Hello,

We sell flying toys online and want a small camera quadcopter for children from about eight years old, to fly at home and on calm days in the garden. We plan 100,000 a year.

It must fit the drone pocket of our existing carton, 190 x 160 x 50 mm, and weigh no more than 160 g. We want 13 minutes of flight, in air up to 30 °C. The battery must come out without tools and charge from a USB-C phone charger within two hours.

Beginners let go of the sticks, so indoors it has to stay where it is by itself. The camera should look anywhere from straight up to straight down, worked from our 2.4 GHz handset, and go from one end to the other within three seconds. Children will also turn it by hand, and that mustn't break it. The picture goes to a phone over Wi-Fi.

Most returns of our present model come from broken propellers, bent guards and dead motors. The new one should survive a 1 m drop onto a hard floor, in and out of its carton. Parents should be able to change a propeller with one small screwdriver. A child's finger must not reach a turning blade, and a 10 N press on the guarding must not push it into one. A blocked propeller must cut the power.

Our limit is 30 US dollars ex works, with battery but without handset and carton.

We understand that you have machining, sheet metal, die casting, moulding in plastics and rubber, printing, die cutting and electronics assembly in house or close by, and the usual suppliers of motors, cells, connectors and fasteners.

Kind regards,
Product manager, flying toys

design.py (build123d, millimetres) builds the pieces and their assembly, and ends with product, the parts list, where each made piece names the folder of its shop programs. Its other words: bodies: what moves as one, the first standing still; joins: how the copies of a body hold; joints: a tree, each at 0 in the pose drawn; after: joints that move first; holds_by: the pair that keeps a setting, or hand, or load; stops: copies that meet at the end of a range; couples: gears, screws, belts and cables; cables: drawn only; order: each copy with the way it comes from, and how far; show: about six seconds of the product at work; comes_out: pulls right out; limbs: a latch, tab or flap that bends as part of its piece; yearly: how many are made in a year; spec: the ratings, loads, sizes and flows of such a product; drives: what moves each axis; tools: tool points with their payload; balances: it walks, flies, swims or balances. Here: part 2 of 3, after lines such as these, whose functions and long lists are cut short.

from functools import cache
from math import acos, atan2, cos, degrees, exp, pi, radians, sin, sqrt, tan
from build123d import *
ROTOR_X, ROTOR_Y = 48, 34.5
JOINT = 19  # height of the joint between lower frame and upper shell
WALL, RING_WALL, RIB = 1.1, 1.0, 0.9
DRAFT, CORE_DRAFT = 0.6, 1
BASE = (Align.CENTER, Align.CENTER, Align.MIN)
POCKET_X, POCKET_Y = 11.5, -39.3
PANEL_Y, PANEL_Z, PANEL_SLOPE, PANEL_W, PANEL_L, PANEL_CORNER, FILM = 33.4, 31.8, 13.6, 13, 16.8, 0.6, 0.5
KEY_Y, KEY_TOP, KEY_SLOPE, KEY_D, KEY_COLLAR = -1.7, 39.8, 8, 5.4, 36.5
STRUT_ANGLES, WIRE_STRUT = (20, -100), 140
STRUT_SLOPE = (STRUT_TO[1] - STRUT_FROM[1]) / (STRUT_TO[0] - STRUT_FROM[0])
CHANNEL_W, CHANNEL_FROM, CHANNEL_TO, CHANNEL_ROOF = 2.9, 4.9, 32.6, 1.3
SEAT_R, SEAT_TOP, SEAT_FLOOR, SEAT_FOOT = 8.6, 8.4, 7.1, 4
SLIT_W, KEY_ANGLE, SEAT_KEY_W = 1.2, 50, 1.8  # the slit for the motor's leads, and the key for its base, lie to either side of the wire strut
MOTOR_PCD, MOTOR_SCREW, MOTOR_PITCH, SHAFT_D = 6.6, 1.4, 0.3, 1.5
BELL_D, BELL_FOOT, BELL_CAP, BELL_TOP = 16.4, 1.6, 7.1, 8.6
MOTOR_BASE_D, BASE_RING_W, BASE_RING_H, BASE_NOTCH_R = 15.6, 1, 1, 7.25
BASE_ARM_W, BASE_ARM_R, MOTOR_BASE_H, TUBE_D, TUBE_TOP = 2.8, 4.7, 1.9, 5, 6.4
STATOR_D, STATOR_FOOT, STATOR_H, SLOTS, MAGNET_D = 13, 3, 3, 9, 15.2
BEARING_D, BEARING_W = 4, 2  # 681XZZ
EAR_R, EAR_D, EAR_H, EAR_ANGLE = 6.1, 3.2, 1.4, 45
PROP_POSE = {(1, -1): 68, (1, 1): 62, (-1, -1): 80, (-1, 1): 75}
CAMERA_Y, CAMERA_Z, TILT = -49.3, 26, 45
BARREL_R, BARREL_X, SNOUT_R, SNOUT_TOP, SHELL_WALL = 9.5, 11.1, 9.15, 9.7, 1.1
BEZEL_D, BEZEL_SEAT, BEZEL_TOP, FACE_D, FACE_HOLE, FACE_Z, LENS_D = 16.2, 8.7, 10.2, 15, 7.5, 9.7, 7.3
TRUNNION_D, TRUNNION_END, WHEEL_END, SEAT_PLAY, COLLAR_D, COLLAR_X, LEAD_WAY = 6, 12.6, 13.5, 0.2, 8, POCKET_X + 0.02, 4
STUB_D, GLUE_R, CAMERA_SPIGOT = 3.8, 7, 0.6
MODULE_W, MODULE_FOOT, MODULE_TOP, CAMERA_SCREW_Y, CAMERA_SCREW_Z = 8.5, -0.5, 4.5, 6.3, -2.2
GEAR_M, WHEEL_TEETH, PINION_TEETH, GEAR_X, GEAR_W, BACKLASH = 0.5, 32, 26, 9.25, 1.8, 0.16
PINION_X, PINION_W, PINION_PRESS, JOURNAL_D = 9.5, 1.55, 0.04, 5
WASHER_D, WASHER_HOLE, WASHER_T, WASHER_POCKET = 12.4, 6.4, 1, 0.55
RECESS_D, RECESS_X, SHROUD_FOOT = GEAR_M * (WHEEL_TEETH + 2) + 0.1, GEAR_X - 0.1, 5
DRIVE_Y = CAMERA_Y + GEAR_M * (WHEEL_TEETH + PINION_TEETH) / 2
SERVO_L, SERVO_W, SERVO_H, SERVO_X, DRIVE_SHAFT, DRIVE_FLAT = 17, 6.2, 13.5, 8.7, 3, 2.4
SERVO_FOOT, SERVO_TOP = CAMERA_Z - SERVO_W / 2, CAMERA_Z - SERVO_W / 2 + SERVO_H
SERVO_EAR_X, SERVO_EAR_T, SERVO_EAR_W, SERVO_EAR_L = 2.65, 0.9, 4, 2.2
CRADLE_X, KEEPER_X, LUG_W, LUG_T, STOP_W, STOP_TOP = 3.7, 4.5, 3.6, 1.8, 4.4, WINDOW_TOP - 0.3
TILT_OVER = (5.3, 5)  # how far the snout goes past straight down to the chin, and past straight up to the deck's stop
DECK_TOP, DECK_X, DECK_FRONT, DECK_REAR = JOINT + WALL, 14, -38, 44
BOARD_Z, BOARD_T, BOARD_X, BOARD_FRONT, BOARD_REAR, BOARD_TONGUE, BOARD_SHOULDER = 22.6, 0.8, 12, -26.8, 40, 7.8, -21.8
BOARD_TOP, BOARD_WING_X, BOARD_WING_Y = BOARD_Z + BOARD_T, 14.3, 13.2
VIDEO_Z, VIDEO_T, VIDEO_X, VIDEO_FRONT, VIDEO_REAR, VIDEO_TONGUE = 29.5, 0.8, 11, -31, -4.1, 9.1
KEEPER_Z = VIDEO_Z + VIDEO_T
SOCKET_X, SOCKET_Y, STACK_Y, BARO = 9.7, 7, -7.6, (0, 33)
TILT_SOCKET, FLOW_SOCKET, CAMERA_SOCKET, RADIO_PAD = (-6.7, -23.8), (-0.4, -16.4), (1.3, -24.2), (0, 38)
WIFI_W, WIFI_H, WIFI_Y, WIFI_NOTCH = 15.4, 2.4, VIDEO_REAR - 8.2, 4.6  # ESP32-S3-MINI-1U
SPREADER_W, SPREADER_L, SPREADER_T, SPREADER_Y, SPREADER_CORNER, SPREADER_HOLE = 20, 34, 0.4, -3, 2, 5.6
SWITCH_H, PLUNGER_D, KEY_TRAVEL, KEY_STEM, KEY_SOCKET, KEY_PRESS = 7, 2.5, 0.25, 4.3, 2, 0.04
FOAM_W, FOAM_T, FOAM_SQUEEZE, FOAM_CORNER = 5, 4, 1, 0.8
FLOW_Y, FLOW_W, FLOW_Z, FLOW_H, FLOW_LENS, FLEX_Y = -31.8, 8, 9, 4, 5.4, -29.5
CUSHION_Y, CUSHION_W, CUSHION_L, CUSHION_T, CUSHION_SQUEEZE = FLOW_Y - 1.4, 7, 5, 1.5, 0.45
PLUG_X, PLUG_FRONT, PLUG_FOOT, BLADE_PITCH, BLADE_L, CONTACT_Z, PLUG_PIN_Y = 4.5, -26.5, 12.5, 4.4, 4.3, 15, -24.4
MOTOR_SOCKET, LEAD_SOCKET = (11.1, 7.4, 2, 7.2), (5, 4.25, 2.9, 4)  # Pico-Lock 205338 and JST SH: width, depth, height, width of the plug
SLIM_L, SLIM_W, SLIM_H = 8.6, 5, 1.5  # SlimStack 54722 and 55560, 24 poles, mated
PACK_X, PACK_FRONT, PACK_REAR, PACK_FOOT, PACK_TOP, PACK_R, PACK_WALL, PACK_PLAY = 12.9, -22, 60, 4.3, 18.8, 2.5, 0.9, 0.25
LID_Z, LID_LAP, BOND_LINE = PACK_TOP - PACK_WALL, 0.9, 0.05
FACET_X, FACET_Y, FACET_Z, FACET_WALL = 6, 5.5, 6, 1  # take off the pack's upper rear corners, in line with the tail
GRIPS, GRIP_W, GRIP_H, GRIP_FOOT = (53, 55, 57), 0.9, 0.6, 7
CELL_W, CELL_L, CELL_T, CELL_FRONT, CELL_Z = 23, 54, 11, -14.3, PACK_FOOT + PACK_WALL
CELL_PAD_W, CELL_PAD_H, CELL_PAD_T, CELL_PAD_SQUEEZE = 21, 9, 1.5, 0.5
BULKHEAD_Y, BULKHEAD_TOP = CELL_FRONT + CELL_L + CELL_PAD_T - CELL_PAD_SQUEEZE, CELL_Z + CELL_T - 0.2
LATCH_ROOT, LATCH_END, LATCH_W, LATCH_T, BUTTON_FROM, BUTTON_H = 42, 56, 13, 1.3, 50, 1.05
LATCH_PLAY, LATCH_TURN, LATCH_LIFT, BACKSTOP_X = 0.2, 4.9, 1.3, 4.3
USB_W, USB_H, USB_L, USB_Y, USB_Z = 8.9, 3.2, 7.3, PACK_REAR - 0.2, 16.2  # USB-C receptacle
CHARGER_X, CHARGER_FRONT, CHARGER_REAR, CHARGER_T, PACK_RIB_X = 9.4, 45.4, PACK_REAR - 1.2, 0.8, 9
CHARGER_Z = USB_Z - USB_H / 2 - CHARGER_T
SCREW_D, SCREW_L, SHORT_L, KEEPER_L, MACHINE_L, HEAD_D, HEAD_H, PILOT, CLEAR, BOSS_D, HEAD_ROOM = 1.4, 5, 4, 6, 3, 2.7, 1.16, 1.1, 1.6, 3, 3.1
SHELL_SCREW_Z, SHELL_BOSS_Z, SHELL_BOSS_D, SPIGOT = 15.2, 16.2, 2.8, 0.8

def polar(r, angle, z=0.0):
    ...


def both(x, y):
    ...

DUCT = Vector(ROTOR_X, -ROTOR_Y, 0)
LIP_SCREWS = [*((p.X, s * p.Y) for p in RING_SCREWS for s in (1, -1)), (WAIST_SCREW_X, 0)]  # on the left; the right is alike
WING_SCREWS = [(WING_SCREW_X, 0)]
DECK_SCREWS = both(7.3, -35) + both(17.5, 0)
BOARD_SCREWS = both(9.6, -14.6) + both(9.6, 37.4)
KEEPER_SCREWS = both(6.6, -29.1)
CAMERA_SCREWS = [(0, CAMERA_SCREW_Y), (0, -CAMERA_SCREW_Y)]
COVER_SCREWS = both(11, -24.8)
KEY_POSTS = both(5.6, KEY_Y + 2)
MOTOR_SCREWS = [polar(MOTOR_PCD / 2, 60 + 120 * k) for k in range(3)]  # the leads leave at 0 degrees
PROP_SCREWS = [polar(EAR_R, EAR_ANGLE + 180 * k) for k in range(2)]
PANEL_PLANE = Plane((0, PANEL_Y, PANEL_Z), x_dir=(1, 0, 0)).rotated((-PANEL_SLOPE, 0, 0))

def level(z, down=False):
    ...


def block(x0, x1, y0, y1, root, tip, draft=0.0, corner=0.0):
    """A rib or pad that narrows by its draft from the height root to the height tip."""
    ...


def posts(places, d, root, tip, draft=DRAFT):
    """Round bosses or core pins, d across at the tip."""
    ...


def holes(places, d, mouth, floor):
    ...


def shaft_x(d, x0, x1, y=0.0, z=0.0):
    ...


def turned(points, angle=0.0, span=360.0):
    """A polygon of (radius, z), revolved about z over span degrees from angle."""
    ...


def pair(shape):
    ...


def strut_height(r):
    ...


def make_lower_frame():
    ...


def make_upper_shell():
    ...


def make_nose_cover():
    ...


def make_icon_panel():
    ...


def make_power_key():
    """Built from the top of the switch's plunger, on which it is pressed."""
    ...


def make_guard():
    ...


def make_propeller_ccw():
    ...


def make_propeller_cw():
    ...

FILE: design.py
def make_motor_base():
    with BuildPart() as part:
        with BuildSketch():
            Circle(MOTOR_BASE_D / 2)
            Circle(MOTOR_BASE_D / 2 - BASE_RING_W, mode=Mode.SUBTRACT)
            with PolarLocations(BASE_NOTCH_R, 2, -KEY_ANGLE, 4 * KEY_ANGLE):
                Rectangle(2, SEAT_KEY_W + 0.1, align=(Align.MIN, Align.CENTER), mode=Mode.SUBTRACT)
        extrude(amount=BASE_RING_H)
        for reach, width, high in ((BASE_NOTCH_R - 0.2, BASE_ARM_W / 2, BASE_RING_H), (BASE_ARM_R, BASE_ARM_W, MOTOR_BASE_H)):
            with BuildSketch():
                with PolarLocations(0, 3, 60):
                    Rectangle(reach, width, align=(Align.MIN, Align.CENTER))
            extrude(amount=high)
        Cylinder(TUBE_D / 2, TUBE_TOP, align=BASE)
        add(holes([(0, 0)], BEARING_D, 0, BEARING_W) + holes([(0, 0)], BEARING_D, TUBE_TOP, TUBE_TOP - BEARING_W), mode=Mode.SUBTRACT)
        add(holes([(0, 0)], BEARING_D - 0.8, 0, TUBE_TOP) + holes(MOTOR_SCREWS, MOTOR_SCREW, 0, MOTOR_BASE_H), mode=Mode.SUBTRACT)
    return part.part


def stator_teeth(width, r0, r1):
    with BuildSketch() as teeth:
        with PolarLocations((r0 + r1) / 2, SLOTS):
            Rectangle(r1 - r0, width)
    return teeth.sketch


def make_motor_stator():
    with BuildPart() as part:
        with BuildSketch(level(STATOR_FOOT)):
            Circle(STATOR_D / 2)
            Circle(STATOR_D / 2 - 0.6, mode=Mode.SUBTRACT)
            with PolarLocations(STATOR_D / 2, SLOTS, start_angle=180 / SLOTS):
                Rectangle(2, 1, mode=Mode.SUBTRACT)
            add(stator_teeth(1.1, TUBE_D / 2, STATOR_D / 2 - 0.3))
            Circle(TUBE_D / 2 + 0.7)
            Circle(TUBE_D / 2, mode=Mode.SUBTRACT)
        extrude(amount=STATOR_H)
    return part.part


def make_motor_winding():
    r0, r1, turn = TUBE_D / 2 + 1, STATOR_D / 2 - 0.8, 0.65
    with BuildPart() as part:
        extrude(level(STATOR_FOOT - turn) * stator_teeth(1.1 + 2 * turn, r0, r1), amount=STATOR_H + 2 * turn)
        add(turned([(r0 + 0.6, STATOR_FOOT - turn - 0.1), (r0 + 1.4, STATOR_FOOT - turn - 0.1), (r0 + 1.4, STATOR_FOOT - 0.2), (r0 + 0.6, STATOR_FOOT - 0.2)]))
        extrude(level(STATOR_FOOT) * stator_teeth(1.1, r0, r1), amount=STATOR_H, mode=Mode.SUBTRACT)
    return part.part


def make_motor_bearing():
    with BuildPart() as part:
        Cylinder(BEARING_D / 2, BEARING_W, align=BASE)
        Cylinder(SHAFT_D / 2, BEARING_W, align=BASE, mode=Mode.SUBTRACT)
    return part.part


def make_motor_bell():
    """Flux ring, cap and shaft."""
    r = BELL_D / 2
    with BuildPart() as part:
        add(turned([(0, -0.9), (SHAFT_D / 2, -0.9), (SHAFT_D / 2, -0.4), (0.55, -0.4), (0.55, -0.05), (SHAFT_D / 2, -0.05), (SHAFT_D / 2, TUBE_TOP + 0.05), (1.2, TUBE_TOP + 0.05),
                    (1.2, BELL_CAP), (MAGNET_D / 2, BELL_CAP), (MAGNET_D / 2, BELL_FOOT), (r, BELL_FOOT), (r, BELL_TOP - 1.1), (r - 0.2, BELL_TOP - 0.9), (r - 0.2, BELL_TOP - 0.5),
                    (r - 0.6, BELL_TOP), (SHAFT_D / 2, BELL_TOP), (SHAFT_D / 2, BELL_TOP + 3.5), (SHAFT_D / 2 - 0.3, BELL_TOP + 3.8), (0, BELL_TOP + 3.8)]))
        for a in (EAR_ANGLE + 22 + 72 * k + 180 * half for k in range(2) for half in range(2)):
            add(turned([(3.2, BELL_CAP), (6.8, BELL_CAP), (6.8, BELL_TOP), (3.2, BELL_TOP)], a, 62), mode=Mode.SUBTRACT)  # vents
        add(holes(PROP_SCREWS, MOTOR_SCREW, BELL_TOP, BELL_CAP), mode=Mode.SUBTRACT)
    return part.part


def make_motor_magnet():  # twelve poles
    with BuildPart() as part:
        with BuildSketch(level(STATOR_FOOT - 0.3)):
            Circle(MAGNET_D / 2)
            Circle(STATOR_D / 2 + 0.2, mode=Mode.SUBTRACT)
            with PolarLocations(STATOR_D / 2, 12):
                Rectangle(1.8, 0.5, mode=Mode.SUBTRACT)
        extrude(amount=STATOR_H + 0.6)
    return part.part


def make_motor_clip():
    with BuildPart() as part:
        with BuildSketch(level(-0.38)):
            Circle(1.4)
            Circle(0.55, mode=Mode.SUBTRACT)
            Rectangle(2, 0.9, align=(Align.MIN, Align.CENTER), mode=Mode.SUBTRACT)
        extrude(amount=0.3)
    return part.part


# ---------------------------------------------------------------- Camera head and its drive

def barrel(inset=0.0, snout=True):
    """The half of the camera's body that lies above the tilt axis."""
    r = BARREL_R - inset
    with BuildPart() as part:
        add(shaft_x(2 * r, -BARREL_X, BARREL_X))
        add(block(inset - BARREL_X, RECESS_X - inset, -r - 1, r + 1, 0, BEZEL_SEAT - inset if inset and snout else r + 1, 0.8), mode=Mode.INTERSECT)
        if not inset:
            fillet(part.faces().sort_by(Axis.X)[0].edges().filter_by(GeomType.LINE, reverse=True), 0.4)
        if snout:
            add(posts([(0, 0)], 2 * (SNOUT_R - inset), 0, BEZEL_SEAT - inset if inset else SNOUT_TOP))
            add(block(RECESS_X - inset, BARREL_X, -r, r, -1, SHROUD_FOOT), mode=Mode.SUBTRACT)
    return part.part


def collar(x0, x1):
    """A thrust face, coned so that it leads in between the pocket's walls"""
    return Solid.make_cone(COLLAR_D / 2 + 0.5, COLLAR_D / 2 - 0.4, abs(x1 - x0), Plane((x0, 0, 0), x_dir=(0, 0, -1), z_dir=(x1 - x0, 0, 0)))


def lead_way(grow=0.0):
    """The hollow trunnion's bore, with its bell mouth"""
    r = LEAD_WAY / 2 + grow
    return turned([(0, 0), (r, 0), (r, TRUNNION_END - 0.5), (r + 0.3, TRUNNION_END), (r + 0.3, TRUNNION_END + 1), (0, TRUNNION_END + 1)], 180).rotate(Axis.Y, -90)


def camera_shell(snout):
    """Half of the camera's body, with half of the trunnion and of the stub on which the tilt wheel slips."""
    with BuildPart() as journals:
        add([collar(0.1 - BARREL_X, -COLLAR_X), shaft_x(TRUNNION_D, -TRUNNION_END, 1 - BARREL_X), shaft_x(STUB_D, GEAR_X - 1, WHEEL_END - 0.2)])
        chamfer(journals.faces().sort_by(Axis.X)[-1].edges(), 0.3)
        split(bisect_by=Plane.XY)
    with BuildPart() as part:
        add(barrel(snout=snout))
        add(journals.part)
        add([barrel(SHELL_WALL, snout), lead_way()], mode=Mode.SUBTRACT)
    return part.part


def make_camera_front():
    with BuildPart() as shroud:  # over the tilt wheel; it ends where the pinion passes
        add(shaft_x(2 * BARREL_R, RECESS_X - 0.5, BARREL_X))
        fillet(shroud.faces().sort_by(Axis.X)[-1].edges(), 0.4)
        split(bisect_by=level(SHROUD_FOOT))
    with BuildPart() as part:
        add(camera_shell(True))
        add(shroud.part)
        add(shaft_x(RECESS_D, RECESS_X, BARREL_X + 1) - block(0, 20, -10, 10, -10, SHROUD_FOOT - 1), mode=Mode.SUBTRACT)
        add(posts(CAMERA_SCREWS, BOSS_D, BEZEL_SEAT - 0.5, MODULE_FOOT - CAMERA_SPIGOT, 0.8))  # their ends pilot the rear half
        chamfer(part.faces().group_by(Axis.Z)[0].edges(), 0.2)
        for y in (1, -1):  # ribs that tie the bosses to the wall and keep the module from turning
            add(block(-1.4, 1.4, y * (MODULE_W / 2 + 0.05), y * (SNOUT_R - 0.5), BEZEL_SEAT - 0.5, 0, 0.8))
        add(holes([(0, 0)], BEZEL_D + 0.2, SNOUT_TOP, BEZEL_SEAT) + holes([(0, 0)], LENS_D + 0.1, BEZEL_SEAT, BEZEL_SEAT - 2), mode=Mode.SUBTRACT)
        # A groove for the glue and the bezel's gate mark
        add(turned([(GLUE_R - 0.8, BEZEL_SEAT), (GLUE_R - 0.65, BEZEL_SEAT - 0.13), (GLUE_R + 0.65, BEZEL_SEAT - 0.13), (GLUE_R + 0.8, BEZEL_SEAT)]), mode=Mode.SUBTRACT)
        add(holes(CAMERA_SCREWS, PILOT, MODULE_FOOT - CAMERA_SPIGOT, CAMERA_SCREW_Z + SCREW_L + 0.8), mode=Mode.SUBTRACT)
    return part.part


def make_camera_rear():
    with BuildPart() as cups:
        add(posts(CAMERA_SCREWS, HEAD_ROOM + 1.9, -BARREL_R, MODULE_FOOT))
        add(shaft_x(2 * BARREL_R - 1, -BARREL_X, BARREL_X), mode=Mode.INTERSECT)
    with BuildPart() as part:
        add(camera_shell(False).mirror(Plane.XY))
        add(cups.part)
        add(holes(CAMERA_SCREWS, CLEAR, -BARREL_R, 0) + holes(CAMERA_SCREWS, BOSS_D + 0.04, 0, MODULE_FOOT - CAMERA_SPIGOT), mode=Mode.SUBTRACT)
        add(posts(CAMERA_SCREWS, HEAD_ROOM, -BARREL_R, CAMERA_SCREW_Z), mode=Mode.SUBTRACT)
    return part.part


def make_bezel():
    high, floor = BEZEL_TOP - BEZEL_SEAT, FACE_Z - BEZEL_SEAT
    with BuildPart() as part:
        add(turned([(FACE_HOLE / 2, 0), (BEZEL_D / 2, 0), (BEZEL_D / 2, high), (FACE_D / 2 + 0.1, high), (FACE_D / 2 + 0.05, floor), (FACE_HOLE / 2, floor)]))
        fillet(part.faces().sort_by(Axis.Z)[-1].edges(), 0.2)
    return part.part


def make_lens_face():
    with BuildPart() as part:
        Cylinder(FACE_D / 2, FILM, align=BASE)
        Cylinder(FACE_HOLE / 2, FILM, align=BASE, mode=Mode.SUBTRACT)
    return part.part


def make_camera_module():
    """Sensor and M7 x 0.35 lens holder."""
    with BuildPart() as part:
        add(block(-MODULE_W / 2, MODULE_W / 2, -MODULE_W / 2, MODULE_W / 2, MODULE_FOOT, MODULE_TOP, corner=0.5))
        add(holes([(0, 0)], LENS_D + 0.9, MODULE_TOP, BEZEL_SEAT - SHELL_WALL) + holes([(0, 0)], LENS_D, MODULE_TOP, FACE_Z + 0.4))
        add(turned([(0, FACE_Z - 0.6), (2.2, FACE_Z - 0.6), (2.2, FACE_Z), (2.8, FACE_Z + 0.4), (0, FACE_Z + 0.4)]), mode=Mode.SUBTRACT)
    return part.part


def make_lens():
    with BuildPart() as part:
        with BuildSketch(Plane.XZ):
            with BuildLine():
                Polyline((0, 1.1), (0, 0), (2.2, 0), (2.2, 0.5))
                TangentArc((0, 1.1), (2.2, 0.5), tangent=(1, 0))
            make_face()
        revolve(axis=Axis.Z)
    return part.part


def gear_outline(teeth):
    """Involute teeth of 20 degrees; the first points along +x."""
    pitch_r = GEAR_M * teeth / 2
    base_r, root_r, tip_r = pitch_r * cos(radians(20)), pitch_r - 1.4 * GEAR_M, pitch_r + GEAR_M
    involute = lambda r: tan(acos(min(base_r / r, 1))) - acos(min(base_r / r, 1))
    half = lambda r: degrees((pi * GEAR_M - BACKLASH) / (4 * pitch_r) + involute(pitch_r) - involute(r))
    with BuildSketch() as outline:
        with BuildLine():
            for a in (360 * k / teeth for k in range(teeth)):
                for s in (-1, 1):
                    ThreePointArc(*(polar(r, a + s * half(r)) for r in (root_r, pitch_r, tip_r)))
                Line(polar(tip_r, a - half(tip_r)), polar(tip_r, a + half(tip_r)))
                Line(polar(root_r, a + half(root_r)), polar(root_r, a + 360 / teeth - half(root_r)))
        make_face()
    return outline.sketch


def make_tilt_wheel():
    """Turns freely on the camera's stub, and drives it through the friction washer in its pocket"""
    with BuildPart() as part:
        extrude(gear_outline(WHEEL_TEETH), amount=GEAR_W, dir=(0, 0, 1))
        add(collar(GEAR_W, COLLAR_X - GEAR_X).rotate(Axis.Y, -90))
        Cylinder(TRUNNION_D / 2, WHEEL_END - GEAR_X, align=BASE)
        chamfer(part.faces().sort_by(Axis.Z)[-1].edges(), 0.2)
        add(holes([(0, 0)], STUB_D + SEAT_PLAY, 0, WHEEL_END) + holes([(0, 0)], WASHER_D + 0.4, 0, WASHER_POCKET), mode=Mode.SUBTRACT)
    return part.part


def make_friction_washer():
    with BuildPart() as part:
        Cylinder(WASHER_D / 2, WASHER_T, align=BASE)
        Cylinder(WASHER_HOLE / 2, WASHER_T, align=BASE, mode=Mode.SUBTRACT)
    return part.part


def drive_shaft_section(less=0.0):
    with BuildSketch() as section:
        Circle(DRIVE_SHAFT / 2 - less)
        with Locations((DRIVE_FLAT - DRIVE_SHAFT / 2 - less, 0)):
            Rectangle(DRIVE_SHAFT, DRIVE_SHAFT, align=(Align.MIN, Align.CENTER), mode=Mode.SUBTRACT)
    return section.sketch


def make_tilt_pinion():
    """Its hub runs in a seat of the upper shell"""
    with BuildPart() as part:
        extrude(gear_outline(PINION_TEETH), amount=PINION_W, dir=(0, 0, 1))
        Cylinder(JOURNAL_D / 2, TRUNNION_END - PINION_X, align=BASE)
        extrude(drive_shaft_section(PINION_PRESS / 2), amount=TRUNNION_END - PINION_X, mode=Mode.SUBTRACT)
    return part.part


def make_gearmotor():
    """The servo's case, with its two ears. Built from its output face, the output along x"""
    foot, top = SERVO_FOOT - CAMERA_Z, SERVO_TOP - CAMERA_Z
    with BuildPart() as part:
        add(block(-SERVO_L, 0, -SERVO_W / 2, SERVO_W / 2, foot, top))
        fillet(part.edges().filter_by(Axis.X), 0.6)
        x = SERVO_EAR_X - SERVO_X
        add(block(x - SERVO_EAR_T / 2, x + SERVO_EAR_T / 2, -SERVO_EAR_W / 2, SERVO_EAR_W / 2, foot - SERVO_EAR_L, top + SERVO_EAR_L))
        add(shaft_x(DRIVE_SHAFT + 0.04, -3, 0), mode=Mode.SUBTRACT)
    return part.part


def make_gearmotor_shaft():
    with BuildPart() as part:
        extrude(drive_shaft_section(), amount=TRUNNION_END - SERVO_X - 0.1)
        chamfer(part.faces().sort_by(Axis.Z)[-1].edges(), 0.3)
        add(holes([(0, 0)], DRIVE_SHAFT, -2.95, PINION_X - SERVO_X))
    return part.part


def make_tilt_keeper():
    """Holds the servo down in its cradle."""
    front, back, (lug_x, screw_y) = DRIVE_Y - SERVO_W / 2 + 0.3, DRIVE_Y + SERVO_W / 2 + 0.05, KEEPER_SCREWS[0]
    with BuildPart() as part:
        with BuildSketch(Plane.YZ):
            Polygon((front, SERVO_TOP), (back, SERVO_TOP), (back + 0.06, KEEPER_Z), (back + WALL + 0.1, KEEPER_Z), (back + WALL, SERVO_TOP + WALL), (front, SERVO_TOP + WALL), align=None)
        extrude(amount=KEEPER_X + 0.1, both=True)
        add(block(-KEEPER_X, KEEPER_X, front - 1, back + 2, KEEPER_Z, SERVO_TOP + WALL, DRAFT), mode=Mode.INTERSECT)
        add(pair(block(lug_x - LUG_W / 2, lug_x + LUG_W / 2, back + 0.5, screw_y + LUG_W / 2, KEEPER_Z, KEEPER_Z + LUG_T)))
        add(block(-lug_x, lug_x, back + 0.5, back + 2, KEEPER_Z, KEEPER_Z + LUG_T))
        add(holes(KEEPER_SCREWS, CLEAR, KEEPER_Z, SERVO_TOP), mode=Mode.SUBTRACT)
        half = SERVO_EAR_T / 2 + 0.06
        add(block(SERVO_EAR_X - half - 0.15, SERVO_EAR_X + half + 0.15, front - 1, DRIVE_Y + SERVO_EAR_W / 2 + 0.3, SERVO_TOP, SERVO_TOP + WALL, 8), mode=Mode.SUBTRACT)
    return part.part


# ---------------------------------------------------------------- Inside

def make_deck():
    """Roof of the battery bay; carries the boards and the tilt drive."""
    front, back, ear_d = DRIVE_Y - SERVO_W / 2 - 0.05, DRIVE_Y + SERVO_W / 2 + 0.05, BOSS_D + 2
    with BuildPart() as part:
        with BuildSketch(level(JOINT)):
            with Locations((0, (DECK_FRONT + DECK_REAR) / 2)):
                RectangleRounded(2 * DECK_X, DECK_REAR - DECK_FRONT, 2)
            SlotCenterToCenter(2 * DECK_SCREWS[2][0], ear_d)
            for y, width, length in ((-8.5, 14, 13), (11, 19, 16), (28.2, 15, 14)):
                with Locations((0, y)):
                    RectangleRounded(width, length, 2, mode=Mode.SUBTRACT)
            with Locations((0, PLUG_FRONT - 0.15)):
                Rectangle(2 * PLUG_X + 0.4, PACK_FRONT + BLADE_L - PLUG_FRONT + 0.4, align=(Align.CENTER, Align.MIN), mode=Mode.SUBTRACT)
            with Locations((0, FLEX_Y - 1)):
                RectangleRounded(4.4, 6, 0.5, align=(Align.CENTER, Align.MIN), mode=Mode.SUBTRACT)  # the flow camera's flex slides in from the plug's window
            with Locations((GEAR_X - 0.3, DRIVE_Y + JOURNAL_D / 2 + 2.2)):
                Rectangle(8, 10, align=(Align.MIN, Align.MAX), mode=Mode.SUBTRACT)  # the pinion and its seat
        extrude(amount=WALL)
        with BuildSketch(Plane.YZ):  # lead-in for the battery
            Polygon((DECK_REAR - 2, JOINT), (DECK_REAR, JOINT), (DECK_REAR, JOINT + 0.5), align=None)
        extrude(amount=DECK_X, both=True, mode=Mode.SUBTRACT)
        add(posts(BOARD_SCREWS, BOSS_D + 0.2, DECK_TOP, BOARD_Z) + posts(KEEPER_SCREWS, BOSS_D, DECK_TOP, VIDEO_Z))
        add(posts(COVER_SCREWS, HEAD_ROOM + 2, DECK_TOP, VIDEO_Z))
        add(posts(KEY_POSTS, 2.2, DECK_TOP, BOARD_Z))  # carry the board under the key
        add(holes(DECK_SCREWS[2:], ear_d, JOINT, JOINT - 1))  # collars that locate it on two of the frame's bosses
        add(posts(DECK_SCREWS[2:], BOSS_D + 0.06, JOINT - 1, JOINT, 10), mode=Mode.SUBTRACT)
        # The servo's cradle, and on its front wall the stop that the snout meets just past upright
        add(block(-CRADLE_X, CRADLE_X, front - 1.1, front + 0.8, JOINT + 0.2, CAMERA_Z, DRAFT))
        for x in (-CRADLE_X, CRADLE_X):
            add(block(x - 0.55, x + 0.55, front - 1.1, back + 1.1, JOINT + 0.2, CAMERA_Z, DRAFT))
        with BuildSketch(Plane.YZ):
            Polygon((front, SERVO_FOOT), (back, SERVO_FOOT), (back + 0.03, CAMERA_Z - 0.8), (back + 0.4, CAMERA_Z), (front - 0.4, CAMERA_Z), (front - 0.03, CAMERA_Z - 0.8), align=None)
        extrude(amount=CRADLE_X + 0.6, both=True, mode=Mode.SUBTRACT)
        add(block(-STOP_W / 2, STOP_W / 2, POCKET_Y - 0.2, front, JOINT + 0.2, STOP_TOP, DRAFT))
        add(block(-3, 3, CUSHION_Y - 0.55, CUSHION_Y + 0.55, JOINT, FLOW_Z + FLOW_H + CUSHION_T - CUSHION_SQUEEZE, DRAFT))  # presses on the flow camera's pad
        add(holes(DECK_SCREWS, CLEAR, JOINT, DECK_TOP) + holes(BOARD_SCREWS, PILOT, BOARD_Z, JOINT) + holes(KEEPER_SCREWS, PILOT, VIDEO_Z, VIDEO_Z - 5), mode=Mode.SUBTRACT)
        add(holes(COVER_SCREWS, CLEAR, JOINT, VIDEO_Z) + holes(COVER_SCREWS, BOSS_D + 0.2, VIDEO_Z, VIDEO_Z - 0.4), mode=Mode.SUBTRACT)
        add(posts(COVER_SCREWS, HEAD_ROOM, JOINT, VIDEO_Z - 1.5), mode=Mode.SUBTRACT)
    return part.part


def board_outline(left):
    """From the corners of its left half, front to rear."""
    with BuildSketch() as outline:
        Polygon(*left, *[(-x, y) for x, y in left[::-1]], align=None)
        fillet(outline.vertices(), 0.8)
    return outline.sketch


FLIGHT_OUTLINE = [(BOARD_TONGUE, BOARD_FRONT), (BOARD_TONGUE, BOARD_SHOULDER), (BOARD_X, BOARD_SHOULDER), (BOARD_X, -BOARD_WING_Y), (BOARD_WING_X, -BOARD_WING_Y),
                  (BOARD_WING_X, BOARD_WING_Y), (BOARD_X, BOARD_WING_Y), (BOARD_X, BOARD_REAR)]
VIDEO_OUTLINE = [(VIDEO_TONGUE, VIDEO_FRONT), (VIDEO_TONGUE, BOARD_SHOULDER), (VIDEO_X, BOARD_SHOULDER), (VIDEO_X, VIDEO_REAR)]
CHARGER_OUTLINE = [(CHARGER_X, CHARGER_FRONT), (CHARGER_X, CHARGER_REAR)]


def make_flight_board():
    with BuildPart() as part:
        extrude(board_outline(FLIGHT_OUTLINE), amount=BOARD_T)
        add(holes(BOARD_SCREWS, CLEAR, 0, BOARD_T), mode=Mode.SUBTRACT)
    return part.part


def make_video_board():
    with BuildPart() as part:
        extrude(board_outline(VIDEO_OUTLINE), amount=VIDEO_T)
        add(holes(KEEPER_SCREWS, CLEAR, 0, VIDEO_T), mode=Mode.SUBTRACT)
    return part.part


def make_wifi_module():
    """The antenna's socket lies in a corner that the shield leaves free."""
    with BuildPart() as part:
        Box(WIFI_W, WIFI_W, WIFI_H, align=BASE)
        add(block(WIFI_W / 2 - WIFI_NOTCH, WIFI_W, WIFI_W / 2 - WIFI_NOTCH, WIFI_W, 0.8, WIFI_H), mode=Mode.SUBTRACT)
        add(holes([((WIFI_W - WIFI_NOTCH) / 2,) * 2], 2, 0.8, WIFI_H - 0.3))
    return part.part


def make_heat_spreader():
    with BuildPart() as part:
        with BuildSketch():
            RectangleRounded(SPREADER_W, SPREADER_L, SPREADER_CORNER)
            with Locations((0, KEY_Y - SPREADER_Y)):
                Circle(SPREADER_HOLE / 2, mode=Mode.SUBTRACT)
        extrude(amount=SPREADER_T)
    return part.part


def make_barometer_foam():
    with BuildPart() as part:
        with BuildSketch():
            RectangleRounded(FOAM_W, FOAM_W, FOAM_CORNER)
        extrude(amount=FOAM_T)
    return part.part


def make_flow_camera_pad():
    with BuildPart() as part:
        with BuildSketch():
            RectangleRounded(CUSHION_W, CUSHION_L, FOAM_CORNER)
        extrude(amount=CUSHION_T)
    return part.part


def make_flow_camera():
    with BuildPart() as part:
        Box(FLOW_W, FLOW_W, FLOW_H, align=BASE)
        add(turned([(0, 0), (0, -2.6), (1, -2.6), (1.8, -3), (FLOW_LENS / 2, -3), (FLOW_LENS / 2, 0)]))
    return part.part


def make_switch():
    with BuildPart() as part:
        Box(4.5, 4.5, 3, align=BASE)
        add(holes([(0, 0)], PLUNGER_D + 0.1, 3, 2) + holes([(0, 0)], PLUNGER_D + 1, 2.6, 2 - KEY_TRAVEL), mode=Mode.SUBTRACT)
    return part.part


def make_switch_plunger():
    with BuildPart() as part:
        add(holes([(0, 0)], PLUNGER_D, 2, SWITCH_H) + holes([(0, 0)], PLUNGER_D + 0.9, 2, 2.6))
    return part.part


def make_socket(width, depth, high, mouth):
    """A low side-entry socket, mouth toward +x, with a keyway."""
    with BuildPart() as part:
        Box(depth, width, high, align=BASE)
        add(block(1.5 - depth / 2, depth, -mouth / 2, mouth / 2, 0.3, high - 0.4), mode=Mode.SUBTRACT)
        add(block(1.5 - depth / 2, depth, -0.6, 0.6, 0.3, high), mode=Mode.SUBTRACT)
    return part.part


def make_plug(width, depth, high, mouth):
    with BuildPart() as part:
        add(block(1.5 - depth / 2, depth / 2 + 1, -mouth / 2 - 0.02, mouth / 2 + 0.02, 0.3, high - 0.4))
        add(block(2 - depth / 2, depth / 2 + 1, -0.5, 0.5, 0.3, high))
    return part.part


def make_camera_socket():
    with BuildPart() as part:
        Box(SLIM_L, SLIM_W, SLIM_H - 0.35, align=BASE)
        add(block(0.7 - SLIM_L / 2, SLIM_L / 2 - 0.7, -1.4, 1.4, 0.35, SLIM_H), mode=Mode.SUBTRACT)
    return part.part


def make_camera_plug():
    """On the small board in which the camera's lead ends."""
    with BuildPart() as part:
        add(block(0.68 - SLIM_L / 2, SLIM_L / 2 - 0.68, -1.42, 1.42, 0.35, SLIM_H))
        add(block(-SLIM_L / 2, SLIM_L / 2, -SLIM_W / 2, SLIM_W / 2, SLIM_H, SLIM_H + 0.9, corner=0.5))
    return part.part


def make_stack_header():
    with BuildPart() as part:
        Box(3.4, 3.8, 1.6, align=BASE)
        with GridLocations(1.27, 1.27, 2, 3):
            Box(0.4, 0.4, 4.2, align=BASE)
    return part.part


def make_stack_socket():
    with BuildPart() as part:
        with Locations((0, 0, 1.6)):
            Box(3, 4.2, VIDEO_Z - BOARD_TOP - 1.6, align=BASE)
        with GridLocations(1.27, 1.27, 2, 3):
            Box(0.4, 0.4, 4.6, align=BASE, mode=Mode.SUBTRACT)
    return part.part


def contact_blades(slots=False):
    """Pointed blades, or their slots with flared mouths. Unlike blades key the plug."""
    tip, shapes = PACK_FRONT + BLADE_L, []
    for x, h in ((-BLADE_PITCH / 2, 1.2), (BLADE_PITCH / 2, 1.6)):
        with BuildPart() as part:
            for y, t, more in ([(PACK_FRONT, 1.6, 0.6), (PACK_FRONT + 1, 0.66, 0.25), (tip + 0.1, 0.66, 0.25)] if slots else [(PACK_FRONT - 1, 0.6, 0), (tip - 0.8, 0.6, 0), (tip, 0.2, -0.4)]):
                with BuildSketch(Plane.XZ.offset(-y)):
                    with Locations((x, CONTACT_Z)):
                        Rectangle(t, 2 * (h + more))
            loft(ruled=True)
        shapes.append(part.part)
    return shapes


def make_battery_plug():
    with BuildPart() as part:
        add(block(-PLUG_X, PLUG_X, PLUG_FRONT, PACK_FRONT - 0.2, PLUG_FOOT, BOARD_Z))
        add(contact_blades())
    return part.part


def make_pack_socket():
    """The blade socket on the pack's protection board."""
    with BuildPart() as part:
        add(block(-PLUG_X, PLUG_X, PACK_FRONT + 0.1, PACK_FRONT + 5.4, PLUG_FOOT, LID_Z - PACK_PLAY))
        add(block(-10.5, 10.5, PACK_FRONT + 5.4, PACK_FRONT + 6.4, PACK_FOOT + PACK_WALL, LID_Z - PACK_PLAY))
        add(block(-8, 8, PACK_FRONT + 4.2, PACK_FRONT + 5.4, 7, 11))
        add(contact_blades(slots=True), mode=Mode.SUBTRACT)
    return part.part


def make_charger_board():
    with BuildPart() as part:
        extrude(board_outline(CHARGER_OUTLINE), amount=CHARGER_T)
    return part.part


def make_usb_socket():
    """USB-C receptacle; its mouth lies at the origin."""
    with BuildPart() as part:
        with BuildSketch(Plane.XZ):
            RectangleRounded(USB_W, USB_H, 1.2)
        extrude(amount=USB_L)
        with BuildSketch(Plane.XZ):
            RectangleRounded(USB_W - 0.6, USB_H - 0.6, 1)
            Rectangle(6.7, 0.7, mode=Mode.SUBTRACT)
        extrude(amount=6.2, mode=Mode.SUBTRACT)
    return part.part


def make_cell():
    with BuildPart() as part:
        with Locations((0, CELL_FRONT + CELL_L / 2, CELL_Z)):
            Box(CELL_W, CELL_L, CELL_T, align=BASE)
        fillet(part.edges().filter_by(Axis.Y), 2)
    return part.part


def make_cell_pad():
    with BuildPart() as part:
        with BuildSketch():
            RectangleRounded(CELL_PAD_W, CELL_PAD_H, FOAM_CORNER)
        extrude(amount=CELL_PAD_T)
    return part.part


def pack_body(inset=0.0):
    with BuildPart() as part:
        add(block(inset - PACK_X, PACK_X - inset, PACK_FRONT + inset, PACK_REAR - inset, LID_Z, PACK_FOOT + inset, CORE_DRAFT if inset else DRAFT, PACK_R + 0.3 - inset))
        fillet(part.faces().sort_by(Axis.Z)[0].edges(), PACK_R - inset)
    return part.part


def pack_corners(inset=0.0):
    """What lies outside the two facets."""
    facet = Plane((PACK_X - FACET_X, PACK_REAR, PACK_TOP), z_dir=(1 / FACET_X, 1 / FACET_Y, 1 / FACET_Z))
    room = block(3, PACK_X + GRIP_H + 0.5, GRIPS[0] + GRIP_W / 2 + 0.15, PACK_REAR + 1, PACK_TOP - FACET_Z + 1.3, PACK_TOP + 1)
    return pair(split(room, facet.offset(-inset), mode=Mode.PRIVATE))


def pack_notches(grow=0.0):
    """For the blade socket and the USB socket."""
    plug, usb = PLUG_X + 0.15 + grow, USB_W / 2 + 0.15 + grow
    return [block(-plug, plug, PACK_FRONT - 1, PACK_FRONT + 2, LID_Z, PLUG_FOOT - grow, DRAFT), block(-usb, usb, PACK_REAR - 2, PACK_REAR + 1, LID_Z, USB_Z - USB_H / 2 - grow, DRAFT)]

def make_battery_tray():
    slot = LATCH_W / 2 + 1.1
    with BuildPart() as room:
        add(pack_body(PACK_WALL))
        # The cell lies flat on the floor between two full walls; ribs carry and stop the charger and the protection board
        add(block(-PACK_X, PACK_X, PACK_FRONT + 6.4, CELL_FRONT, PACK_FOOT, CELL_Z + CELL_T + 0.3, DRAFT), mode=Mode.SUBTRACT)
        add(block(-PACK_X, PACK_X, BULKHEAD_Y - 0.05, LATCH_ROOT - 0.1, PACK_FOOT, BULKHEAD_TOP, DRAFT), mode=Mode.SUBTRACT)
        add(pair(block(PACK_RIB_X - 0.55, PACK_RIB_X + 0.55, LATCH_ROOT - 0.5, PACK_REAR, PACK_FOOT, CHARGER_Z, DRAFT)), mode=Mode.SUBTRACT)
        add(pair(block(PACK_RIB_X - 0.6, PACK_RIB_X + 0.6, LATCH_ROOT - 0.6, CHARGER_FRONT, PACK_FOOT, CHARGER_Z + CHARGER_T, DRAFT)), mode=Mode.SUBTRACT)
        add(pair(block(9, PACK_X, PACK_FRONT + 4.2, PACK_FRONT + 5.45, PACK_FOOT, LID_Z - 1.5, DRAFT)), mode=Mode.SUBTRACT)
    with BuildPart() as part:
        add(pack_body())
        for y in GRIPS:  # ribs by which two fingers draw the pack out
            add(pair(block(PACK_X - 0.6, PACK_X + GRIP_H, y - GRIP_W / 2 - 0.05, y + GRIP_W / 2 + 0.05, LID_Z, GRIP_FOOT, DRAFT, 0.3)))
        add(room.part, mode=Mode.SUBTRACT)
        add(pack_notches() + pack_corners(FACET_WALL), mode=Mode.SUBTRACT)
        with BuildSketch(level(PACK_FOOT - 1)):  # the slot round the latch
            Polygon((-slot, LATCH_ROOT), (-LATCH_W / 2, LATCH_ROOT), (-LATCH_W / 2, LATCH_END), (LATCH_W / 2, LATCH_END), (LATCH_W / 2, LATCH_ROOT), (slot, LATCH_ROOT),
                    (slot, LATCH_END + 1.1), (-slot, LATCH_END + 1.1), align=None)
        extrude(amount=PACK_WALL + 1, mode=Mode.SUBTRACT)
        with BuildSketch(Plane.YZ) as latch:  # its arm, with a radius at the root, and its button, with a lead-in ahead
            back, top = LATCH_ROOT - 0.3, PACK_FOOT + LATCH_T
            Polygon((back, PACK_FOOT), (BUTTON_FROM, PACK_FOOT), (BUTTON_FROM + 2.5, PACK_FOOT - BUTTON_H), (LATCH_END, PACK_FOOT - BUTTON_H), (LATCH_END, top), (back + 0.1, top),
                    (back + 0.1, top + 0.8), (back, top + 0.8), align=None)
            fillet(latch.vertices().sort_by_distance((back + 0.1, top, 0))[0], 0.7)
        extrude(amount=LATCH_W / 2, both=True)
        # Two upstands on the latch meet the charger board before a thumb can overbend it
        add(pair(block(BACKSTOP_X - 0.55, BACKSTOP_X + 0.55, LATCH_END - 1.8, LATCH_END - 0.2, top, CHARGER_Z - LATCH_LIFT, DRAFT)))
    return part.part


def make_battery_lid():
    inner = PACK_X - PACK_WALL - BOND_LINE
    with BuildPart() as part:
        add(block(-PACK_X, PACK_X, PACK_FRONT, PACK_REAR, LID_Z, PACK_TOP, DRAFT, PACK_R + 0.3))
        add([pack_body() & corner for corner in pack_corners(FACET_WALL)])
        add(pack_corners(), mode=Mode.SUBTRACT)
        with BuildSketch(Plane.YZ):  # lead-in
            Polygon((PACK_FRONT, PACK_TOP - 0.35), (PACK_FRONT + 1.4, PACK_TOP), (PACK_FRONT, PACK_TOP), align=None)
        extrude(amount=PACK_X, both=True, mode=Mode.SUBTRACT)
        # Tongues locate it and lap the tray's walls, so that the cement works in shear; a rib shuts the cell's room off from the latch's
        add(pair(block(inner - RIB, inner, PACK_FRONT + 7, PACK_REAR - FACET_Y - 1, LID_Z, LID_Z - LID_LAP)))
        for y in (PACK_FRONT + PACK_WALL + BOND_LINE, PACK_REAR - PACK_WALL - RIB - BOND_LINE):
            add(pair(block(PLUG_X + 0.4, PACK_X - FACET_X, y, y + RIB, LID_Z, LID_Z - LID_LAP)))
        add(block(1.3 - inner, inner - 1.3, BULKHEAD_Y + 0.1, BULKHEAD_Y + 0.1 + RIB, LID_Z, BULKHEAD_TOP + 0.1))
    return part.part


def screw(length, head_d, head_h, point):
    """Pan head with a cross recess."""
    r = SCREW_D / 2
    with BuildPart() as part:
        add(turned([(0, -length), (r - 0.5 * point, -length), (r, point - length), (r, 0), (head_d / 2, 0), (head_d / 2, 0.55 * head_h), (0.35 * head_d, head_h), (0, head_h)]))
        with BuildSketch(level(head_h)):
            Rectangle(1.5, 0.35)
            Rectangle(0.35, 1.5)
        extrude(amount=-0.6 * head_h, mode=Mode.SUBTRACT)
    return part.part


def make_screw(length):
    return screw(length, HEAD_D, HEAD_H, 1.1)


def make_machine_screw(length):
    return screw(length, 2.4, 0.7, 0.2)


# ---------------------------------------------------------------- Assembly

CORNERS = {"front left": (1, -1), "front right": (-1, -1), "rear right": (-1, 1), "rear left": (1, 1)}
HEAD = Pos(0, CAMERA_Y, CAMERA_Z) * Rot(90 - TILT, 0, 0)
WHEEL, SERVO = HEAD * Pos(GEAR_X, 0, 0) * Rot(0, 90, 0), Pos(SERVO_X, DRIVE_Y, CAMERA_Z)
DRIVE = SERVO * Rot(0, 90, 0)
UP = Rot(180, 0, 0)  # a screw that goes in from below


def mirrored(point, sx, sy):
    """A point of the front left quarter, in another quarter."""
    return Vector(sx * point.X, -sy * point.Y, point.Z)


def stator_place(sx, sy):
    way = mirrored(polar(1, WIRE_STRUT), sx, sy)
    return Pos(sx * ROTOR_X, sy * ROTOR_Y, SEAT_TOP) * Rot(0, 0, degrees(atan2(way.Y, way.X)))


def rotor_place(sx, sy):
    return Pos(sx * ROTOR_X, sy * ROTOR_Y, SEAT_TOP) * Rot(0, 0, PROP_POSE[sx, sy])


STATORS, ROTORS = ([place(*c) for c in CORNERS.values()] for place in (stator_place, rotor_place))
SOCKETS = [Pos(sx * SOCKET_X, sy * SOCKET_Y, BOARD_TOP) * Rot(0, 0, 90 - 90 * sx) for sx, sy in CORNERS.values()]
LEAD_PLACE = Pos(TILT_SOCKET[0] + LEAD_SOCKET[2] / 2, TILT_SOCKET[1], KEEPER_Z + LEAD_SOCKET[1] / 2) * Rot(0, -90, 0)  # upright
SHELL_SCREWS = [p for x, y in LIP_SCREWS + WING_SCREWS for p in both(x, y)]

if __name__ == "__main__":
    guard, ccw = make_guard(), make_propeller_ccw()
    cw = make_propeller_cw()
    base, stator, winding, bearing = make_motor_base(), make_motor_stator(), make_motor_winding(), make_motor_bearing()
    bell, magnet, clip = make_motor_bell(), make_motor_magnet(), make_motor_clip()
    long_screw, short_screw, keeper_screw, machine_screw = make_screw(SCREW_L), make_screw(SHORT_L), make_screw(KEEPER_L), make_machine_screw(MACHINE_L)
    motor_socket, motor_plug = make_socket(*MOTOR_SOCKET), make_plug(*MOTOR_SOCKET)
    assembly = Compound(children=[
        Location() * make_lower_frame(),  # Lower frame-1
        Location() * make_upper_shell(),  # Upper shell-1
        Location() * make_nose_cover(),  # Nose cover-1
        *[Rot(0, 0, a) * guard for a in (0, 180)],  # Guard
        PANEL_PLANE.location * make_icon_panel(),  # Icon panel-1
        Pos(0, KEY_Y, BOARD_TOP + SWITCH_H) * make_power_key(),  # Power key-1
        *[p * base for p in STATORS],  # Motor base
        *[p * stator for p in STATORS],  # Motor stator
        *[p * winding for p in STATORS],  # Motor winding
        *[p * Pos(0, 0, z) * bearing for p in STATORS for z in (0, TUBE_TOP - BEARING_W)],  # Motor bearing
        *[p * bell for p in ROTORS],  # Motor bell
        *[p * magnet for p in ROTORS],  # Motor magnet
        *[p * clip for p in ROTORS],  # Motor clip
        *[p * Pos(0, 0, BELL_TOP) * cw for p in ROTORS[0::2]],  # Propeller CW
        *[p * Pos(0, 0, BELL_TOP) * ccw for p in ROTORS[1::2]],  # Propeller CCW
        *[p * Pos(s.X, s.Y, SEAT_FLOOR - SEAT_TOP) * UP * machine_screw for p in STATORS for s in MOTOR_SCREWS],  # Motor screw
        *[p * Pos(s.X, s.Y, BELL_TOP + EAR_H) * machine_screw for p in ROTORS for s in PROP_SCREWS],  # Propeller screw
        HEAD * make_camera_front(),  # Camera front-1
        HEAD * make_camera_rear(),  # Camera rear-1
        HEAD * Pos(0, 0, BEZEL_SEAT) * make_bezel(),  # Bezel-1
        HEAD * Pos(0, 0, FACE_Z) * make_lens_face(),  # Lens face-1
        HEAD * make_camera_module(),  # Camera module-1
        HEAD * Pos(0, 0, FACE_Z - 0.6) * make_lens(),  # Camera lens-1
        *[HEAD * Pos(x, y, CAMERA_SCREW_Z) * UP * long_screw for x, y in CAMERA_SCREWS],  # Camera screw
        WHEEL * Pos(0, 0, RECESS_X - GEAR_X) * make_friction_washer(),  # Friction washer-1
        WHEEL * make_tilt_wheel(),  # Tilt wheel-1
        DRIVE * Pos(0, 0, PINION_X - SERVO_X) * make_tilt_pinion(),  # Tilt pinion-1
        SERVO * make_gearmotor(),  # Gearmotor-1
        DRIVE * make_gearmotor_shaft(),  # Gearmotor shaft-1
        Location() * make_tilt_keeper(),  # Tilt keeper-1
        Location() * make_deck(),  # Deck-1
        Pos(0, FLOW_Y, FLOW_Z) * make_flow_camera(),  # Flow camera-1
        Pos(0, 0, BOARD_Z) * make_flight_board(),  # Flight board-1
        Pos(0, 0, VIDEO_Z) * make_video_board(),  # Video board-1
        Pos(0, WIFI_Y, KEEPER_Z) * make_wifi_module(),  # Wi-Fi module-1
        Pos(0, SPREADER_Y, KEEPER_Z + WIFI_H) * make_heat_spreader(),  # Heat spreader-1
        Pos(*BARO, BOARD_TOP) * make_barometer_foam(),  # Barometer foam-1
        Pos(0, CUSHION_Y, FLOW_Z + FLOW_H) * make_flow_camera_pad(),  # Flow camera pad-1
        Pos(0, KEY_Y, BOARD_TOP) * make_switch(),  # Switch-1
        Pos(0, KEY_Y, BOARD_TOP) * make_switch_plunger(),  # Switch plunger-1
        *[p * motor_socket for p in SOCKETS],  # Motor socket
        *[p * motor_plug for p in SOCKETS],  # Motor plug
        LEAD_PLACE * make_socket(*LEAD_SOCKET),  # Tilt socket-1
        LEAD_PLACE * make_plug(*LEAD_SOCKET),  # Tilt plug-1
        Pos(0, STACK_Y, BOARD_TOP) * make_stack_header(),  # Stack header-1
        Pos(0, STACK_Y, BOARD_TOP) * make_stack_socket(),  # Stack socket-1
        Pos(*CAMERA_SOCKET, KEEPER_Z) * make_camera_socket(),  # Camera socket-1
        Pos(*CAMERA_SOCKET, KEEPER_Z) * make_camera_plug(),  # Camera plug-1
        Location() * make_battery_plug(),  # Battery plug-1
        Location() * make_battery_tray(),  # Battery tray-1
        Location() * make_battery_lid(),  # Battery lid-1
        Location() * make_cell(),  # Cell-1
        Pos(0, CELL_FRONT + CELL_L, CELL_Z + CELL_T / 2) * Rot(-90, 0, 0) * make_cell_pad(),  # Cell pad-1
        Location() * make_pack_socket(),  # Protection board-1
        Pos(0, 0, CHARGER_Z) * make_charger_board(),  # Charger board-1
        Pos(0, USB_Y, USB_Z) * make_usb_socket(),  # USB socket-1
        *[Pos(x, y, SHELL_SCREW_Z) * UP * long_screw for x, y in SHELL_SCREWS],  # Shell screw
        *[Pos(x, y, DECK_TOP) * long_screw for x, y in DECK_SCREWS],  # Deck screw
        *[Pos(x, y, BOARD_TOP) * short_screw for x, y in BOARD_SCREWS],  # Board screw
        *[Pos(x, y, KEEPER_Z + LUG_T) * keeper_screw for x, y in KEEPER_SCREWS],  # Keeper screw
        *[Pos(x, y, VIDEO_Z - 1.5) * UP * long_screw for x, y in COVER_SCREWS],  # Cover screw
    ])


# ---------------------------------------------------------------- Product

def copies(name, count, first=1):
    return [f"{name}-{k}" for k in range(first, first + count)]


def made(folder, material, finish):
    return {"folder": folder, "material": material, "finish": finish}


def bought(name, material, finish, grams, **more):
    return {"bought": name, "material": material, "finish": finish, "grams": grams, **more}


def tapped(places, z0, z1):
    return [{"male": False, "d": MOTOR_SCREW, "pitch": MOTOR_PITCH, "from": [p.X, p.Y, z0], "to": [p.X, p.Y, z1]} for p in places]


def cable(d, finish, *points):
    return {"d": d, "finish": finish, "through": [[body, list(Vector(p)), list(Vector(way).normalized())] for body, p, way in points]}


def motor_lead(sx, sy, k, finish):
    """From a winding down through the seat, up the strut's channel and through the wing to its plug."""
    side, up = polar(0.93 * k, WIRE_STRUT + 90), polar(1, WIRE_STRUT, STRUT_SLOPE)
    on_strut = lambda r, z: DUCT + polar(r, WIRE_STRUT, z) + side
    plug = Vector(SOCKET_X + MOTOR_SOCKET[1] / 2 + 1, -SOCKET_Y - 2 * k, BOARD_TOP + 1)
    points = [(on_strut(5.45, SEAT_TOP + STATOR_FOOT - 0.6), (0, 0, -1)), (on_strut(5.45, 9.2), (0, 0, -1)), (on_strut(9.15, strut_height(9.15) - 0.65), up),
              (on_strut(CHANNEL_TO - 0.6, strut_height(CHANNEL_TO - 0.6) - 0.65), up), (plug + Vector(4.8, 0.5 * k - 2.6, -4), (-0.5, 0.45, 0.75)), (plug, (-1, 0, 0))]
    return cable(0.9, finish, *(("body", mirrored(p, sx, sy), mirrored(Vector(way), sx, sy)) for p, way in points))


def in_head(point, way):
    return "camera", (HEAD * Pos(point)).position, (HEAD * Pos(way)).position - HEAD.position


def put(names, way=None, travel=None, **more):
    return {"put": names, **({"from": way, "travel": travel} if way else {}), **more}


GREY, BLACK, STEEL = "#cfd0d2 plastic", "#1c1c1e plastic", "zinc steel"
MOTOR = "brushless outrunner motor 1303, 10000 rpm/V, 3.7 V 4.3 A, on 681XZZ ball bearings"
GEARMOTOR = "digital micro servo 1.9 g with potentiometer, 270 degrees, 17 N mm, 3 to 4.2 V 0.3 A"
CAMERA = "camera module OV2640 with 120 degree lens and a lead of 21 micro-coax AWG 46, 2.8 V"
SWITCH = "tactile switch 4.5 x 4.5 x 7, 12 V 50 mA"
M14 = dict(threads=[{"male": True, "d": MOTOR_SCREW, "pitch": MOTOR_PITCH, "from": [0, 0, 0], "to": [0, 0, -MACHINE_L]}])
ABOVE, BELOW, AHEAD, BEHIND = [0, 0, 1], [0, 0, -1], [0, -1, 0], [0, 1, 0]
LENS_WAY, LENS_BACK = ([0, -s * cos(radians(TILT)), s * sin(radians(TILT))] for s in (1, -1))
PROPELLERS = ["Propeller CW-1", "Propeller CCW-1", "Propeller CW-2", "Propeller CCW-2"]
FIXED = [[f"Motor {n}-{k}" for n in ("base", "stator", "winding")] + copies("Motor bearing", 2, 2 * k - 1) for k in range(1, 5)]
TURNING = [[f"Motor {n}-{k}" for n in ("bell", "magnet", "clip")] for k in range(1, 5)]
PACK = ["Battery tray-1", "Battery lid-1", "Cell-1", "Cell pad-1", "Protection board-1", "Charger board-1", "USB socket-1"]
ON_BOARD = [*copies("Motor socket", 4), "Stack header-1", "Switch-1", "Battery plug-1"]
ON_VIDEO = ["Camera socket-1", "Tilt socket-1", "Wi-Fi module-1", "Stack socket-1"]
LEAD_X, LEAD_Z = PACK_X - PACK_WALL - 0.6, BULKHEAD_TOP + 0.45  # the charger's leads lie beside the cell, in the pack's upper corners
TILT_RANGE = [-90 - TILT - TILT_OVER[0], 90 - TILT + TILT_OVER[1]]

product = {
    "name": "Ducted camera quadcopter",
    "yearly": 100000,
    "pieces": {
        "Lower frame": made("lower_frame", "PC-ABS", GREY),
        "Upper shell": made("upper_shell", "ABS", GREY),
        "Nose cover": made("nose_cover", "ABS", GREY),
        "Guard": made("guard", "PC", GREY),
        "Icon panel": made("icon_panel", "PC", "#38393b plastic"),
        "Power key": made("power_key", "ABS", GREY),
        "Propeller CW": made("propeller_cw", "PA6-GF30", "#2c2c2e plastic"),
        "Propeller CCW": made("propeller_ccw", "PA6-GF30", "#2c2c2e plastic"),
        "Camera front": made("camera_front", "ABS", GREY),
        "Camera rear": made("camera_rear", "ABS", GREY),
        "Bezel": made("bezel", "ABS", "#dedfe1 plastic"),
        "Lens face": made("lens_face", "PC", "#0c0c0d plastic"),
        "Tilt wheel": made("tilt_wheel", "acetal (POM)", BLACK),
        "Tilt pinion": made("tilt_pinion", "PA6", BLACK),
        "Tilt keeper": made("tilt_keeper", "ABS", BLACK),
        "Deck": made("deck", "ABS", BLACK),
        "Battery tray": made("battery_tray", "PC-ABS V0", GREY),
        "Battery lid": made("battery_lid", "PC-ABS V0", GREY),
        "Flight board": made("flight_board", "FR4", "green"),
        "Video board": made("video_board", "FR4", "blue"),
        "Charger board": made("charger_board", "FR4", "green"),
        "Barometer foam": made("barometer_foam", "foam", "black foam"),
        "Flow camera pad": made("flow_camera_pad", "foam", "black foam"),
        "Friction washer": made("friction_washer", "foam", "black foam"),
        "Cell pad": made("cell_pad", "foam", "black foam"),
        "Heat spreader": made("heat_spreader", "aluminium 1050-H14", "aluminium"),
        "Motor base": bought(MOTOR, "aluminium 6061-T6", "#1c1c1e paint", 0.4, threads=tapped(MOTOR_SCREWS, 0, MOTOR_BASE_H)),
        "Motor stator": bought(MOTOR, "electrical steel M270-35A", "steel", 1.3),
        "Motor winding": bought(MOTOR, "copper", "copper", 0.8),
        "Motor bearing": bought(MOTOR, "bearing steel 100Cr6", "steel", 0.12),
        "Motor bell": bought(MOTOR, "steel", "steel", 1.6, threads=tapped(PROP_SCREWS, BELL_TOP, BELL_CAP)),
        "Motor magnet": bought(MOTOR, "neodymium", "blackened steel", 0.8),
        "Motor clip": bought(MOTOR, "spring steel", "steel", 0.01),
        "Gearmotor": bought(GEARMOTOR, "ABS", BLACK, 1.8),
        "Gearmotor shaft": bought(GEARMOTOR, "acetal (POM)", "white plastic", 0.1),
        "Wi-Fi module": bought("Wi-Fi module ESP32-S3-MINI-1U, 3.3 V 0.3 A", "nickel silver", "nickel", 0.9),
        "Camera module": bought(CAMERA, "PC", "#4a5056 plastic", 0.8),
        "Camera lens": bought(CAMERA, "glass", "#7f97a6 plastic", 0.03),
        "Flow camera": bought("optical flow camera module with lens and flex, 3.3 V 20 mA", "PC", BLACK, 0.5),
        "Switch": bought(SWITCH, "PA6", BLACK, 0.15),
        "Switch plunger": bought(SWITCH, "PA6", BLACK, 0.03),
        "Motor socket": bought("Pico-Lock 2.0 mm socket, 3 poles, 6.5 A a pole", "PA6", BLACK, 0.19),
        "Motor plug": bought("Pico-Lock 2.0 mm keyed plug, 3 poles, 6.5 A a pole", "PA6", "white plastic", 0.11),
        "Tilt socket": bought("JST SH upright socket, 3 poles, 1 A", "PA6", "white plastic", 0.06),
        "Tilt plug": bought("JST SH keyed plug, 3 poles, 1 A", "PA6", "white plastic", 0.04),
        "Stack header": bought("pin header 2 x 3, 1.27 mm, 1 A a pin", "PA6", BLACK, 0.06),
        "Stack socket": bought("pin socket 2 x 3, 1.27 mm, 1 A a pin", "PA6", BLACK, 0.1),
        "Camera socket": bought("SlimStack 0.5 mm socket, 24 poles, 0.5 A a pole", "PA6", BLACK, 0.05),
        "Camera plug": bought("SlimStack 0.5 mm plug, 24 poles, 0.5 A a pole", "PA6", BLACK, 0.08),
        "Battery plug": bought("keyed blade battery plug, 2 poles, right angle, 20 A", "PA6", BLACK, 0.8),
        "Cell": bought("lithium polymer pouch cell 112354, 3.7 V 1500 mAh 20C", "aluminium", "aluminium", 28),
        "Protection board": bought("1S lithium protection board, 20 A, with thermistor, blade socket and a charging tap fused at 2 A", "FR4", "#1f6b3a plastic", 1.3),
        "USB socket": bought("USB-C receptacle, 6 poles, 5 V 3 A", "stainless steel 304", "steel", 0.6),
        "Motor screw": bought("pan head machine screw M1.4x3 with locking patch", "steel", "blackened steel", 0.06, **M14),
        "Propeller screw": bought("pan head machine screw M1.4x3 with locking patch", "steel", "blackened steel", 0.06, **M14),
        **{f"{name} screw": {"bought": f"TAPPING {SCREW_D}x{SCREW_L}", "finish": STEEL} for name in ("Shell", "Deck", "Cover", "Camera")},
        "Keeper screw": {"bought": f"TAPPING {SCREW_D}x{KEEPER_L}", "finish": STEEL},
        "Board screw": {"bought": f"TAPPING {SCREW_D}x{SHORT_L}", "finish": STEEL},
    },
    "bodies": {
        "body": ["Lower frame-1"],
        **{f"{name} rotor": [*TURNING[k], PROPELLERS[k], *copies("Propeller screw", 2, 2 * k + 1)] for k, name in enumerate(CORNERS)},
        "camera": ["Camera front-1", "Camera rear-1", "Bezel-1", "Lens face-1", "Camera module-1", "Camera lens-1", "Friction washer-1", *copies("Camera screw", 2)],
        "wheel": ["Tilt wheel-1"],
        "pinion": ["Tilt pinion-1", "Gearmotor shaft-1"],
        "key": ["Power key-1", "Switch plunger-1"],
        "battery": PACK,
    },
    "joins": [
        *[[g, "Upper shell-1", "snap"] for g in copies("Guard", 2)],
        ["Bezel-1", "Camera front-1", "glue"], ["Camera lens-1", "Camera module-1", "glue"], ["Charger board-1", "Battery tray-1", "glue"],
        # Film and foam are self-adhesive on one side, the cell lies on double-sided tape and the heat spreader on thermal tape
        ["Icon panel-1", "Upper shell-1", "glue"], ["Lens face-1", "Bezel-1", "glue"], ["Barometer foam-1", "Upper shell-1", "glue"], ["Flow camera pad-1", "Flow camera-1", "glue"],
        ["Friction washer-1", "Camera front-1", "glue"], ["Cell pad-1", "Cell-1", "glue"], ["Cell-1", "Battery tray-1", "glue"], ["Heat spreader-1", "Wi-Fi module-1", "glue"],
        # Light fits: a flat carries the pinion's torque and the pocket's wall keeps it on; the key's flange lies under the shell's collar
        ["Tilt pinion-1", "Gearmotor shaft-1", "press"], ["Power key-1", "Switch plunger-1", "press"],
        *[[part, "Flight board-1", "solder"] for part in ON_BOARD], *[[part, "Video board-1", "solder"] for part in ON_VIDEO],
        ["USB socket-1", "Charger board-1", "solder"],
        # The plugs come on their leads, and hold by their own catches and contacts
        *[[f"Motor plug-{k}", f"Motor socket-{k}", "press"] for k in range(1, 5)], ["Tilt plug-1", "Tilt socket-1", "press"], ["Camera plug-1", "Camera socket-1", "press"],
        ["Battery lid-1", "Battery tray-1", "glue"],  # acrylic cement, on the rim and the tongues
    ],
